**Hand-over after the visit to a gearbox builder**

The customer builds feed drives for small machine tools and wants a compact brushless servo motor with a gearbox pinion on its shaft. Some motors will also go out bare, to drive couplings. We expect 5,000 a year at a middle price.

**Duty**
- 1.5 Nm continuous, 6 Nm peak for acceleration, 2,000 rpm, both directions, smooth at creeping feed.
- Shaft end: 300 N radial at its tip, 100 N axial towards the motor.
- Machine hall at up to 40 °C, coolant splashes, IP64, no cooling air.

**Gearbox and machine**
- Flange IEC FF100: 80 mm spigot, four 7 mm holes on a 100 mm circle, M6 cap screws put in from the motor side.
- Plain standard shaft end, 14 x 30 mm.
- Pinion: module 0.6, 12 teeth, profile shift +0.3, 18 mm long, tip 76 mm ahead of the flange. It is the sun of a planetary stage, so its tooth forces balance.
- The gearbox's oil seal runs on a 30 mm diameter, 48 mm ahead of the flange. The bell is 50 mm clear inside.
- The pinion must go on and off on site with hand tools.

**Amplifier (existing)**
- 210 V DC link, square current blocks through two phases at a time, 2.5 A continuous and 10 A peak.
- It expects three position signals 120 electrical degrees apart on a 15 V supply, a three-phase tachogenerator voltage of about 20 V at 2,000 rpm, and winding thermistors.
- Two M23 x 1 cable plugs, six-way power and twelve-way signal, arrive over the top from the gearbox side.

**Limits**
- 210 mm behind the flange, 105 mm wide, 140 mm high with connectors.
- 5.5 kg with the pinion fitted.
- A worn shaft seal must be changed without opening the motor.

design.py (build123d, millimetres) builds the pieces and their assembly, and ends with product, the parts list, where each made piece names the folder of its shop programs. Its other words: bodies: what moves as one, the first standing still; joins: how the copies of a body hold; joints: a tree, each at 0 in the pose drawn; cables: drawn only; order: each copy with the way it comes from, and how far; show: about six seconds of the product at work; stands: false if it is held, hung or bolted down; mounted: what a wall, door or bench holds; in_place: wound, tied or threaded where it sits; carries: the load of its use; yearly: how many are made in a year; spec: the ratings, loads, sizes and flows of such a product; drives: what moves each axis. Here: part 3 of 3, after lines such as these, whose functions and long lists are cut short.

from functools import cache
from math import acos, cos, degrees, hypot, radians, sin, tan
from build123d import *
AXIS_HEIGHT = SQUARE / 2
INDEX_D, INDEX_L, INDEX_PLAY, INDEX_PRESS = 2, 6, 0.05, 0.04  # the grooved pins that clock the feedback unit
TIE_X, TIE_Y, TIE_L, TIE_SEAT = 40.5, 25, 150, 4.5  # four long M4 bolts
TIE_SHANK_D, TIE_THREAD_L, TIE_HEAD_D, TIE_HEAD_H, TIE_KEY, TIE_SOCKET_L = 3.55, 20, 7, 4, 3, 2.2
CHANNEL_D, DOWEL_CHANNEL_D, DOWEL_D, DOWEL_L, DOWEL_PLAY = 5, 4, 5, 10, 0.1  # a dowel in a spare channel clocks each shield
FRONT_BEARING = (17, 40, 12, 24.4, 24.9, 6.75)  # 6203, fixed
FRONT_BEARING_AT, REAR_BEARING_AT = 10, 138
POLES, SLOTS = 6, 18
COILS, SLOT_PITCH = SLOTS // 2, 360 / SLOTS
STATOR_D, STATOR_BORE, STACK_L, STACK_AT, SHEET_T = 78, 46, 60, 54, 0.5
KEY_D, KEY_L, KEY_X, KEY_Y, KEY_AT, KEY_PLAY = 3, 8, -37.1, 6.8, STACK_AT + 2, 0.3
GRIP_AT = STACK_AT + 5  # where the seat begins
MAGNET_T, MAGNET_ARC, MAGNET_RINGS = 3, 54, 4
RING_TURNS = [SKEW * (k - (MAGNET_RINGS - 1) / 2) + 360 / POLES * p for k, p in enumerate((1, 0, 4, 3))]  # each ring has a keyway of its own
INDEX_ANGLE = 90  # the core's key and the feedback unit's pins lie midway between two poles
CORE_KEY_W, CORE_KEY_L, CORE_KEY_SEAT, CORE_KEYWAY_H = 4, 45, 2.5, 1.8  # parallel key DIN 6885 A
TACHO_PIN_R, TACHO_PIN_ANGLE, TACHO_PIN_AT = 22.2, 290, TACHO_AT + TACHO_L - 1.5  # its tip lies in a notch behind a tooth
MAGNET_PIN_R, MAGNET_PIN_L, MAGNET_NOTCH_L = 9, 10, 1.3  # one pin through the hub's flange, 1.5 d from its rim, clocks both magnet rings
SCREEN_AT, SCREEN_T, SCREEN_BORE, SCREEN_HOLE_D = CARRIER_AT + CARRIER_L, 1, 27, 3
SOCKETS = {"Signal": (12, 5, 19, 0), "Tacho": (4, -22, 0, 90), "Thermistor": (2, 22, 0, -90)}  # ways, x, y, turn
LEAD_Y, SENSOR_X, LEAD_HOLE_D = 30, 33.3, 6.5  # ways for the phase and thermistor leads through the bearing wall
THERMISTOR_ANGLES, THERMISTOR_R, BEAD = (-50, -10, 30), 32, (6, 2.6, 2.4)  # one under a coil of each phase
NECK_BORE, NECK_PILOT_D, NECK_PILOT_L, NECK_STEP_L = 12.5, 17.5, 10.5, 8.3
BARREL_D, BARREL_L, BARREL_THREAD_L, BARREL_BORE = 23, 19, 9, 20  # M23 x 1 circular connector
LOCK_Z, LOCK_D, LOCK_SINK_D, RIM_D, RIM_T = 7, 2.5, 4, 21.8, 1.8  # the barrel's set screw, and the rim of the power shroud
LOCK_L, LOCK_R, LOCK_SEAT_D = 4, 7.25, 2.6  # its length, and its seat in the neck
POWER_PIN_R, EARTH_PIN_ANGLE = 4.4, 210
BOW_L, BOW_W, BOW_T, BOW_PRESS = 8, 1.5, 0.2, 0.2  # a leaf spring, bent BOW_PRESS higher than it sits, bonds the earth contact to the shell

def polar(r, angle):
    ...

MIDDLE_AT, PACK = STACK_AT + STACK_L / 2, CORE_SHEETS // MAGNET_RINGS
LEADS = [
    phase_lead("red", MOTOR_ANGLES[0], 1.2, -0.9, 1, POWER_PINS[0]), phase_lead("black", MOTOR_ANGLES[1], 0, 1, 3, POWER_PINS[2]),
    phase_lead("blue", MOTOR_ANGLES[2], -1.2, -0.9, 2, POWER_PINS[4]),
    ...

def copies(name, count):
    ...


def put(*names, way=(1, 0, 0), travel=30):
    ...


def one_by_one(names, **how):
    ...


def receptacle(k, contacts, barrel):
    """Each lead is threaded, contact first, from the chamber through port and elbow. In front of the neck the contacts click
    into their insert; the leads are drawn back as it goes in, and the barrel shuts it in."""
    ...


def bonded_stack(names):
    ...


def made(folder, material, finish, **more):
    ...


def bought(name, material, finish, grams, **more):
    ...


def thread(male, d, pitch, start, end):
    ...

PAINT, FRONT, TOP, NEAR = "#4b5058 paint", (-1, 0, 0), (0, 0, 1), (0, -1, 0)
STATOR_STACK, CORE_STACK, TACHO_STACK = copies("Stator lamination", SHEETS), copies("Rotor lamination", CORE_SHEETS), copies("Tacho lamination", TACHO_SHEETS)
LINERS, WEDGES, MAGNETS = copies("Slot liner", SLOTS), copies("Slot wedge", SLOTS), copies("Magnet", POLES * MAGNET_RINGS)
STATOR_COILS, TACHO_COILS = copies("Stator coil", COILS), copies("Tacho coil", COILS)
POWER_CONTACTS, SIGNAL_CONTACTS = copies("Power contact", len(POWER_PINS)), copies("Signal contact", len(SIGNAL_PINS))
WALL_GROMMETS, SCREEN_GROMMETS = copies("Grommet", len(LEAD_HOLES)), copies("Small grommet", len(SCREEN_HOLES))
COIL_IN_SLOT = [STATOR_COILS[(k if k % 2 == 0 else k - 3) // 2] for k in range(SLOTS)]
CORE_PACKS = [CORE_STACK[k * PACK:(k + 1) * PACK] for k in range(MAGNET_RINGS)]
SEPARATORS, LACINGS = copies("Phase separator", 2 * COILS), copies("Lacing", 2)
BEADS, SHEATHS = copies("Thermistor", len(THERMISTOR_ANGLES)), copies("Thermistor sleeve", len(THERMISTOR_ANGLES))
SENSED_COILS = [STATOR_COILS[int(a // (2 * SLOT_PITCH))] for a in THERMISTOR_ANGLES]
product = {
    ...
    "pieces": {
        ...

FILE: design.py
        "Cover gasket": made("cover_gasket", "rubber NBR", "black rubber"),
        "Tie bolt": made("tie_bolt", "bolt steel 23MnB4", "zinc steel", threads=[thread(True, 4, 0.7, (0, 0, -TIE_L), (0, 0, TIE_THREAD_L - TIE_L))]),
        "Rating plate": made("rating_plate", "stainless steel 304", "stainless steel"),
        "Bearing retainer": made("bearing_retainer", "steel DC01", "zinc steel"),
        # Stator and tacho sheets are sold annealed, with an insulating bonding varnish on both faces
        "Stator lamination": made("stator_lamination", "electrical steel M400-50A", "steel"),
        "Slot liner": made("slot_liner", "PET", "white plastic"),
        "Slot wedge": made("slot_wedge", "PET", "white plastic"),
        "Shaft": made("shaft", "steel C45", "steel"),
        "Rotor lamination": made("rotor_lamination", "steel DC01", "steel"),
        "Balance ring": made("balance_ring", "aluminium 6061-T6", "aluminium"),
        "Feedback hub": made("feedback_hub", "free-cutting steel 11SMnPb30", "steel"),
        "Magnet sleeve": made("magnet_sleeve", "stainless steel 304", "stainless steel"),
        "Feedback carrier": made("feedback_carrier", "aluminium 6061-T6", "aluminium"),
        "Tacho lamination": made("tacho_lamination", "electrical steel M400-50A", "steel"),
        "Magnetic shield": made("magnetic_shield", "steel DC01", "zinc steel"),
        "Hall board": made("hall_board", "FR4", "green plastic"),
        # 42CrMo4 is bought quenched and tempered
        "Adapter hub": made("adapter_hub", "alloy steel 42CrMo4", "blackened steel"),
        "Seal collar": made("seal_collar", "bearing steel 100Cr6", "steel"),
        "Thrust washer": made("thrust_washer", "phosphor bronze", "phosphor bronze"),
        "Pinion": made("pinion", "case-hardening steel 16MnCr5", "steel"),
        "Taper bush": made("taper_bush", "alloy steel 42CrMo4", "steel"),
        "Front clamp ring": made("front_clamp_ring", "alloy steel 42CrMo4", "blackened steel"),
        "Rear clamp ring": made("rear_clamp_ring", "alloy steel 42CrMo4", "steel"),
        "Stator coil": bought("enamelled copper wire 0.67 mm class F, 60 turns, motor winding for a 210 V link, 2.31 A", "copper", "copper", 44),
        "Tacho coil": bought("enamelled copper wire 0.16 mm class F, 320 turns, tachogenerator winding", "copper", "copper", 4),
        "Phase separator": bought("phase insulation tape 10 x 0.3, aramid paper and polyester, class F", "aramid paper", "#ece6d6 plastic", 0.1, flexible=True),
        "Lacing": bought("braided polyester lacing tape 1.5 x 0.3", "polyester fabric", "white plastic", 0.3, flexible=True),
        "Tacho insulation": bought("epoxy resin for slot insulation, class F, fused on from powder, 0.2 thick", "resin", "#3a68a8 plastic", 1.2),
        "Thermistor": bought("bead of a triple PTC thermistor 130 C, DIN 44082, with double-insulated PTFE leads, 4 kV", "ceramic", "#d0782a plastic", 0.2),
        "Thermistor sleeve": bought("closed insulating sleeve of two layers, 0.5 wall, 4 kV, 175 C", "PVDF", "white plastic", 0.1),
        "Magnet": bought("samarium cobalt magnet segment R22.3 x 3 x 14.6, 54 degrees", "samarium cobalt", "nickel", 7.1),
        "Bandage": bought("glass fibre banding tape 0.15 mm, two layers", "glass fibre", "#c8b878 plastic", 5),
        "Tacho magnet": bought("bonded rare earth magnet ring 24.1 x 15 x 6.4, 6 poles radial, with index notch", "bonded magnet", "black plastic", 11),
        "Hall magnet": bought("bonded rare earth magnet ring 24 x 14 x 3, 6 poles axial, with index notch", "bonded magnet", "black plastic", 5),
        "Front bearing inner ring": {"bought": "BEARING 6203"},
        "Front bearing outer ring": {"bought": "BEARING 6203"},
        "Rear bearing inner ring": {"bought": "BEARING 6201"},
        "Rear bearing outer ring": {"bought": "BEARING 6201"},
        "Front circlip": bought("circlip DIN 471 17 x 1", "spring steel", "blackened steel", 0.8, flexible=True),
        "Rear circlip": bought("circlip DIN 471 12 x 1", "spring steel", "blackened steel", 0.5, flexible=True),
        "Wave spring": bought("wave spring washer for a 32 mm bearing, 0.4 thick, 3.8 free, 90 N at 2", "spring steel", "blackened steel", 0.9, flexible=True),
        "Shaft seal": bought("radial shaft seal DIN 3760 A 17 x 28 x 6 FKM", "rubber FKM", "#5a3524 rubber", 4),
        "Body O-ring": {"bought": "ORING 79x1.5", "material": "rubber NBR"},
        "Foot O-ring": {"bought": "ORING 18x1.5", "material": "rubber NBR"},
        "Neck O-ring": {"bought": "ORING 15x1", "material": "rubber NBR"},
        "Dowel": {"bought": f"ISO2338 {DOWEL_D}x{DOWEL_L}"},
        "Stator pin": {"bought": f"ISO2338 {KEY_D}x{KEY_L}"},
        "Index pin": bought(f"half-length grooved pin {INDEX_D} x {INDEX_L}", "stainless steel 303", "stainless steel", 0.15),
        "Magnet pin": bought(f"centre-grooved pin {INDEX_D} x {MAGNET_PIN_L}", "stainless steel 303", "stainless steel", 0.25),
        "Core key": bought(f"parallel key DIN 6885 A {CORE_KEY_W} x {CORE_KEY_W} x {CORE_KEY_L}", "steel C45", "steel", 5.5),
        "Retainer screw": {"bought": "ISO4762 M4x20"},
        "Cover screw": {"bought": "ISO4762 M4x12"},
        "Hub screw": {"bought": "ISO4762 M4x16"},
        "Earth screw": {"bought": "ISO4762 M4x8"},
        "Servo clamp screw": {"bought": "ISO4762 M3x8"},
        "Board screw": {"bought": "ISO4762 M2.5x12"},
        "Foot screw": {"bought": "ISO4762 M2.5x6", "finish": "stainless steel"},
        "Set screw": {"bought": f"ISO4026 M{LOCK_D}x{LOCK_L}", "finish": "blackened steel"},
        "Clamp screw": {"bought": "ISO4017 M5x14", "finish": "blackened steel"},
        "Drive pin": bought("grooved drive pin with round head ISO 8746 2 x 5", "stainless steel 304", "stainless steel", 0.2),
        "Servo clamp": bought("synchro clamp for M3", "stainless steel 303", "stainless steel", 1),
        "Spacer": bought("spacer sleeve 5 x 2.7 x 4", "brass C360", "nickel", 0.5),
        "Grommet": bought(f"cable grommet for a {LEAD_HOLE_D} mm hole", "silicone", "black rubber", 0.1),
        "Small grommet": bought(f"cable grommet for a {SCREEN_HOLE_D} mm hole", "silicone", "black rubber", 0.02),
        "Sealing washer": bought("sealing washer DIN 7603 A 4 x 8 x 1", "aluminium 1050-H14", "aluminium", 0.1),
        # The teeth of both washers are left off
        "Contact washer": bought("serrated safety washer 4.3 x 7 x 0.5, earths through paint", "spring steel", "zinc steel", 0.1),
        "Lock washer": bought("serrated lock washer DIN 6798 A 4.3", "spring steel", "zinc steel", 0.15),
        "Earth lug": bought("ring cable lug DIN 46234 4-1, protective earth", "copper", "tin", 0.6),
        **{f"{name} socket": bought(f"board socket JST GH, {s[0]} ways, side entry", "PA6", "#ece6d6 plastic", 0.1 + 0.03 * s[0]) for name, s in SOCKETS.items()},
        **{f"{name} plug": bought(f"crimp plug JST GH, {s[0]} ways", "PBT-GF30", "white plastic", 0.05 + 0.02 * s[0]) for name, s in SOCKETS.items()},
        "Connector elbow": bought("M23 angled flange receptacle, die-cast elbow with a 25 mm foot, bare under foot and screws, IP67", "zinc", PAINT, 63),
        "Connector barrel": bought(f"M23 receptacle barrel with coding rib, and {BARREL_THREAD_L} mm of M23 x 1 for the cable's plug", "zinc", "nickel", 20, threads=[
            thread(True, BARREL_D, 1, (0, 0, -BARREL_L), (0, 0, BARREL_THREAD_L - BARREL_L)),
            thread(False, LOCK_D, 0.45, (-BARREL_D / 2, 0, -LOCK_Z), (-NECK_PILOT_D / 2, 0, -LOCK_Z))]),
        "Power shroud": bought("M23 power receptacle's insulating sleeve", "PA6-GF30 V0", "black plastic", 0.7),
        "Power insert": bought("M23 power connector insert, 5 + PE, 630 V 20 A", "PA6-GF30 V0", "black plastic", 1.9),
        "Signal insert": bought("M23 signal connector insert, 12 ways, 150 V 7 A", "PA6-GF30 V0", "light grey plastic", 1.9),
        "Power contact": bought("crimp pin contact 2 mm, 20 A", "brass C360", "gold", 0.5),
        "Earth contact": bought("leading crimp pin contact 2 mm, 20 A, protective earth", "brass C360", "gold", 0.55),
        "Earth spring": bought(f"earthing spring of the M23 power insert, {BOW_T} strip, {BOW_PRESS} higher free than fitted", "phosphor bronze", "nickel", 0.02, flexible=True),
        "Signal contact": bought("crimp pin contact 1 mm, 7 A", "brass C360", "gold", 0.15),
    },
    "bodies": {
        "stator": ["Housing-1"],
        "rotor": [*CORE_STACK, *MAGNETS, *copies("Balance ring", 2), *copies("Clamp screw", 3), *[f"{name}-1" for name in (
            "Shaft", "Core key", "Index pin", "Magnet pin", "Bandage", "Front bearing inner ring", "Rear bearing inner ring", "Front circlip", "Rear circlip", "Feedback hub", "Tacho magnet",
            "Magnet sleeve", "Hall magnet", "Lock washer", "Hub screw", "Adapter hub", "Seal collar", "Thrust washer", "Pinion", "Taper bush",
            "Front clamp ring", "Rear clamp ring")]],
    },
    "joins": [
        # The sheets stack up in the die's chute, and their bonding varnish is baked to make one pack of them
        *[join for stack in (STATOR_STACK, TACHO_STACK, *CORE_PACKS) for join in bonded_stack(stack)],
        *[[sheet, "Housing-1", "press"] for sheet in STATOR_STACK[round((GRIP_AT - STACK_AT) / SHEET_T):]],
        *[[piece, "Shaft-1", "press"] for piece in (*copies("Balance ring", 2), "Front bearing inner ring-1", "Rear bearing inner ring-1", "Index pin-1")],
        *[[sheet, "Feedback carrier-1", "glue"] for sheet in TACHO_STACK],
        *[[sheet, "Shaft-1", "glue"] for sheet in CORE_STACK],
        # Impregnating resin bonds liners, coils, wedges, separators, lacing and thermistors
        *[[liner, STATOR_STACK[0], "glue"] for liner in LINERS],

        *[[piece, COIL_IN_SLOT[k], "glue"] for k in range(SLOTS) for piece in (LINERS[k], WEDGES[k])],
        *[[piece, one, "glue"] for piece, one in zip((*SEPARATORS, *SHEATHS, *BEADS), (*STATOR_COILS, *STATOR_COILS, *SENSED_COILS, *SHEATHS))],
        *[[tape, one, "glue"] for tape in LACINGS for one in STATOR_COILS],
        *[["Tacho insulation-1", one, "glue"] for one in (TACHO_STACK[0], *TACHO_COILS)],
        *[[one, CORE_PACKS[k // POLES][PACK // 2], "glue"] for k, one in enumerate(MAGNETS)],
        *[["Bandage-1", one, "glue"] for one in (*MAGNETS, *copies("Balance ring", 2))],
        *[[one, "Rear shield-1", "press"] for one in WALL_GROMMETS], *[[one, "Magnetic shield-1", "press"] for one in SCREEN_GROMMETS],
        ["Shaft seal-1", "Front shield-1", "press"],
        ["Dowel-1", "Front shield-1", "press"], ["Dowel-2", "Rear shield-1", "press"], ["Stator pin-1", "Housing-1", "press"],
        ["Index pin-2", "Feedback carrier-1", "press"], ["Index pin-3", "Rear shield-1", "press"], ["Magnet pin-1", "Feedback hub-1", "press"],
        *[[pin, "Housing-1", "press"] for pin in copies("Drive pin", 2)],
        *[[f"{name}-1", "Feedback hub-1", "glue"] for name in ("Tacho magnet", "Magnet sleeve", "Hall magnet")],
        *[[f"{name} socket-1", "Hall board-1", "solder"] for name in SOCKETS],
        *[[f"{name} plug-1", f"{name} socket-1", "press"] for name in SOCKETS],
        ["Power shroud-1", "Connector barrel-1", "press"],
        *[[pin, "Power insert-1", "press"] for pin in (*POWER_CONTACTS, "Earth contact-1")],
        *[[pin, "Signal insert-1", "press"] for pin in SIGNAL_CONTACTS],
        ["Seal collar-1", "Adapter hub-1", "press"], ["Pinion-1", "Adapter hub-1", "press"],
        # Bush and hub slide on with 0.02 of play; the shrink disc's three screws close the slit bush, and squeeze the hub to hold 65 Nm
        ["Taper bush-1", "Adapter hub-1", "clamp"], ["Adapter hub-1", "Shaft-1", "clamp"],
    ],
    "joints": [{"name": "shaft", "type": "hinge", "on": "stator", "moves": "rotor", "at": [FRONT_BEARING_AT + FRONT_BEARING[2] / 2, 0, AXIS_HEIGHT], "axis": [1, 0, 0]}],
    "drives": [{"joint": "shaft", "by": ["Stator coil-1", "Magnet-1"], "rated": 1.5, "peak": 6, "speed": 12000, "brake": False}],
    # The amplifier stands in a cabinet, feeds both connectors and cuts the drive on an emergency stop.
    # Rail 1, from the amplifier's 210 V link, 2.31 A and 9.2 A peak: power contacts U, V, W - three 0.75 mm2 leads - stator coils in star.
    # Protective earth: leading earth contact - 0.75 mm2 lead - earth lug on the rear shield's bare boss. The earth spring bonds the power
    # receptacle's shell, the bare feet bond both elbows to the bare pad, and the contact washers bond the cover.
    # Two power contacts stay free, as there is no brake.
    # Rail 2, from the amplifier, 15 V 52 mA: signal contacts - twelve 0.14 mm2 leads - signal plug - three Hall latches on the board.
    # Back through the same twelve leads: three Hall signals, the tachogenerator's phases and star point (four leads to the tacho plug,
    # 20 V at 2000 rpm), the three thermistors in series (two double-insulated leads to the thermistor plug) and the screen.
    "cables": LEADS,
    # Tightened to: tie bolts and hub screw 1.6 Nm, clamp screws 4 Nm, cover screws 1.2 Nm, retainer screws 0.9 Nm, servo clamp screws 0.3 Nm.
    # Tie bolts, retainer, servo clamp and board screws go in with thread locker. The shrink disc's cones get MoS2 paste; hub bore and shaft are degreased.
    "order": [
        *[{"group": name, "steps": [{"put": stack[:1]}, *one_by_one(stack[1:], travel=5)]}
          for name, stack in (("stator pack", STATOR_STACK), ("tacho pack", TACHO_STACK), *zip(copies("core pack", MAGNET_RINGS), CORE_PACKS))],
        *[{"group": f"sensor {k}", "steps": [{"put": [SHEATHS[k]]}, put(BEADS[k], way=(0, *polar(-1, a)), travel=12)]} for k, a in enumerate(THERMISTOR_ANGLES)],
        {"group": "wound stator", "steps": [
            {"put": ["@stator pack"]}, put(*LINERS, travel=70),
            *[{"put": [one], "in_place": "wound"} for one in STATOR_COILS], put(*WEDGES, travel=90),
            put(*SEPARATORS[:COILS], way=FRONT, travel=12), put(*SEPARATORS[COILS:], travel=12),
            *[put(f"@sensor {k}", way=(0, *polar(-1, a)), travel=12) for k, a in enumerate(THERMISTOR_ANGLES)],
            *[{"put": [tape], "in_place": "tied"} for tape in LACINGS]]},
        {"group": "front shield", "steps": [
            {"put": ["Front shield-1"]}, put("Shaft seal", way=FRONT, travel=15), put("Dowel-1", travel=15)]},
        {"group": "rotor", "steps": [
            {"put": ["Shaft-1"]}, put("Balance ring-1", travel=125), put("Core key", "Index pin-1", way=(0, *polar(1, INDEX_ANGLE)), travel=10),
            *one_by_one([*copies("@core pack", MAGNET_RINGS), "Balance ring-2"], travel=125),
            *[put(one, way=(0, *polar(1, RING_TURNS[k // POLES] + 360 / POLES * k)), travel=15) for k, one in enumerate(MAGNETS)],
            {"put": ["Bandage-1"], "in_place": "wound"},
            put("Bearing retainer", way=FRONT, travel=60),
            put("Front bearing inner ring", "Front bearing outer ring", way=FRONT, travel=55), put("Front circlip", way=FRONT, travel=45),
            put("Rear bearing inner ring", "Rear bearing outer ring", travel=35), put("Rear circlip", travel=25),
            put("@front shield", way=FRONT, travel=65),
            put(*copies("Sealing washer", 4), way=FRONT, travel=15), put(*copies("Retainer screw", 4), way=FRONT, travel=30)]},
        {"group": "rear shield", "steps": [
            {"put": ["Rear shield-1"]}, put("Wave spring", way=FRONT, travel=15), put("Dowel-2", way=FRONT, travel=15),
            put("Index pin-3", way=FRONT, travel=20), put(*WALL_GROMMETS, travel=35)]},
        {"group": "feedback rotor", "steps": [
            {"put": ["Feedback hub-1"]}, put("Magnet pin", travel=15),
            put("Tacho magnet", way=FRONT, travel=20), put("Magnet sleeve", way=FRONT, travel=20), put("Hall magnet", travel=10)]},
        {"group": "wound tacho", "steps": [
            {"put": ["@tacho pack"]}, {"put": ["Tacho insulation-1"], "in_place": "poured"}, *[{"put": [one], "in_place": "wound"} for one in TACHO_COILS]]},
        {"group": "feedback stator", "steps": [
            {"put": ["Feedback carrier-1"]}, put("Index pin-2", way=(0, *polar(1, TACHO_PIN_ANGLE)), travel=10), put("@wound tacho", travel=25)]},
        {"group": "screen", "steps": [{"put": ["Magnetic shield-1"]}, put(*SCREEN_GROMMETS, travel=5)]},
        {"group": "board", "steps": [{"put": ["Hall board-1"]}, put(*[f"{name} socket" for name in SOCKETS], travel=10)]},
        {"group": "cover", "steps": [{"put": ["Rear cover-1"]}, put("Cover gasket", way=FRONT, travel=10)]},
        {"group": "power barrel", "steps": [{"put": ["Connector barrel-1"]}, put("Power shroud", way=FRONT, travel=10)]},
        {"group": "shrink disc", "steps": [
            {"put": ["Taper bush-1"]}, put("Rear clamp ring", travel=15), put("Front clamp ring", way=FRONT, travel=15),
            put(*copies("Clamp screw", 3), way=FRONT, travel=20)]},
        {"group": "adapter", "steps": [
            {"put": ["Adapter hub-1"]}, put("Seal collar", way=FRONT, travel=25), put("Thrust washer", way=FRONT, travel=10),
            put("Pinion", way=FRONT, travel=25), put("@shrink disc", travel=30)]},
        {"put": ["Housing-1"]},
        put("Stator pin", way=NEAR, travel=12), put("@wound stator", way=FRONT, travel=115),
        put("Body O-ring-1", way=FRONT, travel=10), put("Body O-ring-2", travel=10),
        put("@rotor", way=FRONT, travel=150),
        # The leads carry their crimped contacts, and are threaded through the grommets while the shield still stands off
        put("@rear shield", travel=40),
        put(*copies("Tie bolt", 4), way=FRONT, travel=160),
        put("@feedback rotor", travel=35), put("Lock washer-1", travel=25), put("Hub screw", travel=25),
        put("@feedback stator", travel=35), put(*copies("Servo clamp", 3), travel=35), put(*copies("Servo clamp screw", 3), travel=40),
        put("Earth lug", travel=35), put("Lock washer-2", travel=35), put("Earth screw", travel=40),
        put("@screen", travel=15), put(*copies("Spacer", 3), travel=15), put("@board", travel=15), put(*copies("Board screw", 3), travel=20),
        # The signal receptacle goes on first, while a key still reaches its set screw
        {"group": "signal contacts", "steps": [{"put": ["Signal insert-1"]}, put(*SIGNAL_CONTACTS, travel=25)]},
        *receptacle(2, "@signal contacts", "Connector barrel-2"),
        {"group": "power contacts", "steps": [
            {"put": ["Power insert-1"]}, put(*POWER_CONTACTS, "Earth contact", travel=25), put("Earth spring", way=(0, *polar(1, EARTH_PIN_ANGLE)), travel=5)]},
        *receptacle(1, "@power contacts", "@power barrel"),
        # With the plugs in, the carrier is trimmed until the Hall edges meet the motor's induced voltage, and its clamps are tightened
        *[{"put": [f"{name} plug-1"], "path": [[0, *polar(3.5, 90 + s[3])], [15, 0, 0]]} for name, s in SOCKETS.items()],
        put("@cover", travel=15), put(*copies("Contact washer", 4), travel=10), put(*copies("Cover screw", 4), travel=20),
        put("Rating plate", way=NEAR, travel=10), put(*copies("Drive pin", 2), way=NEAR, travel=10),
        put("@adapter", way=FRONT, travel=35),
    ],
    "show": [{"move": {"shaft": 720}, "seconds": 2}, {"move": {"shaft": 810}, "seconds": 0.6}, {"move": {"shaft": 900}, "seconds": 0.6},
             {"move": {"shaft": 990}, "seconds": 0.6}, {"move": {"shaft": 0}, "seconds": 2.4}],
    "carries": [{"on": ["Adapter hub-1"], "newtons": 300}],
    "stands": False,
    "mounted": ["Front shield-1"],
    "spec": {"grams": 4470, "size": [266, 94, 123], "ip": 64, "volts": 210, "watts": 310,
             "mates": [["Front shield-1", "PCD 100"], ["Connector barrel-1", "M23x1"], ["Connector barrel-2", "M23x1"]],
             "loads": [{"joint": "shaft", "newton_metres": 6}, {"on": "Shaft-1", "newtons": 100, "way": [1, 0, 0]}]},
}
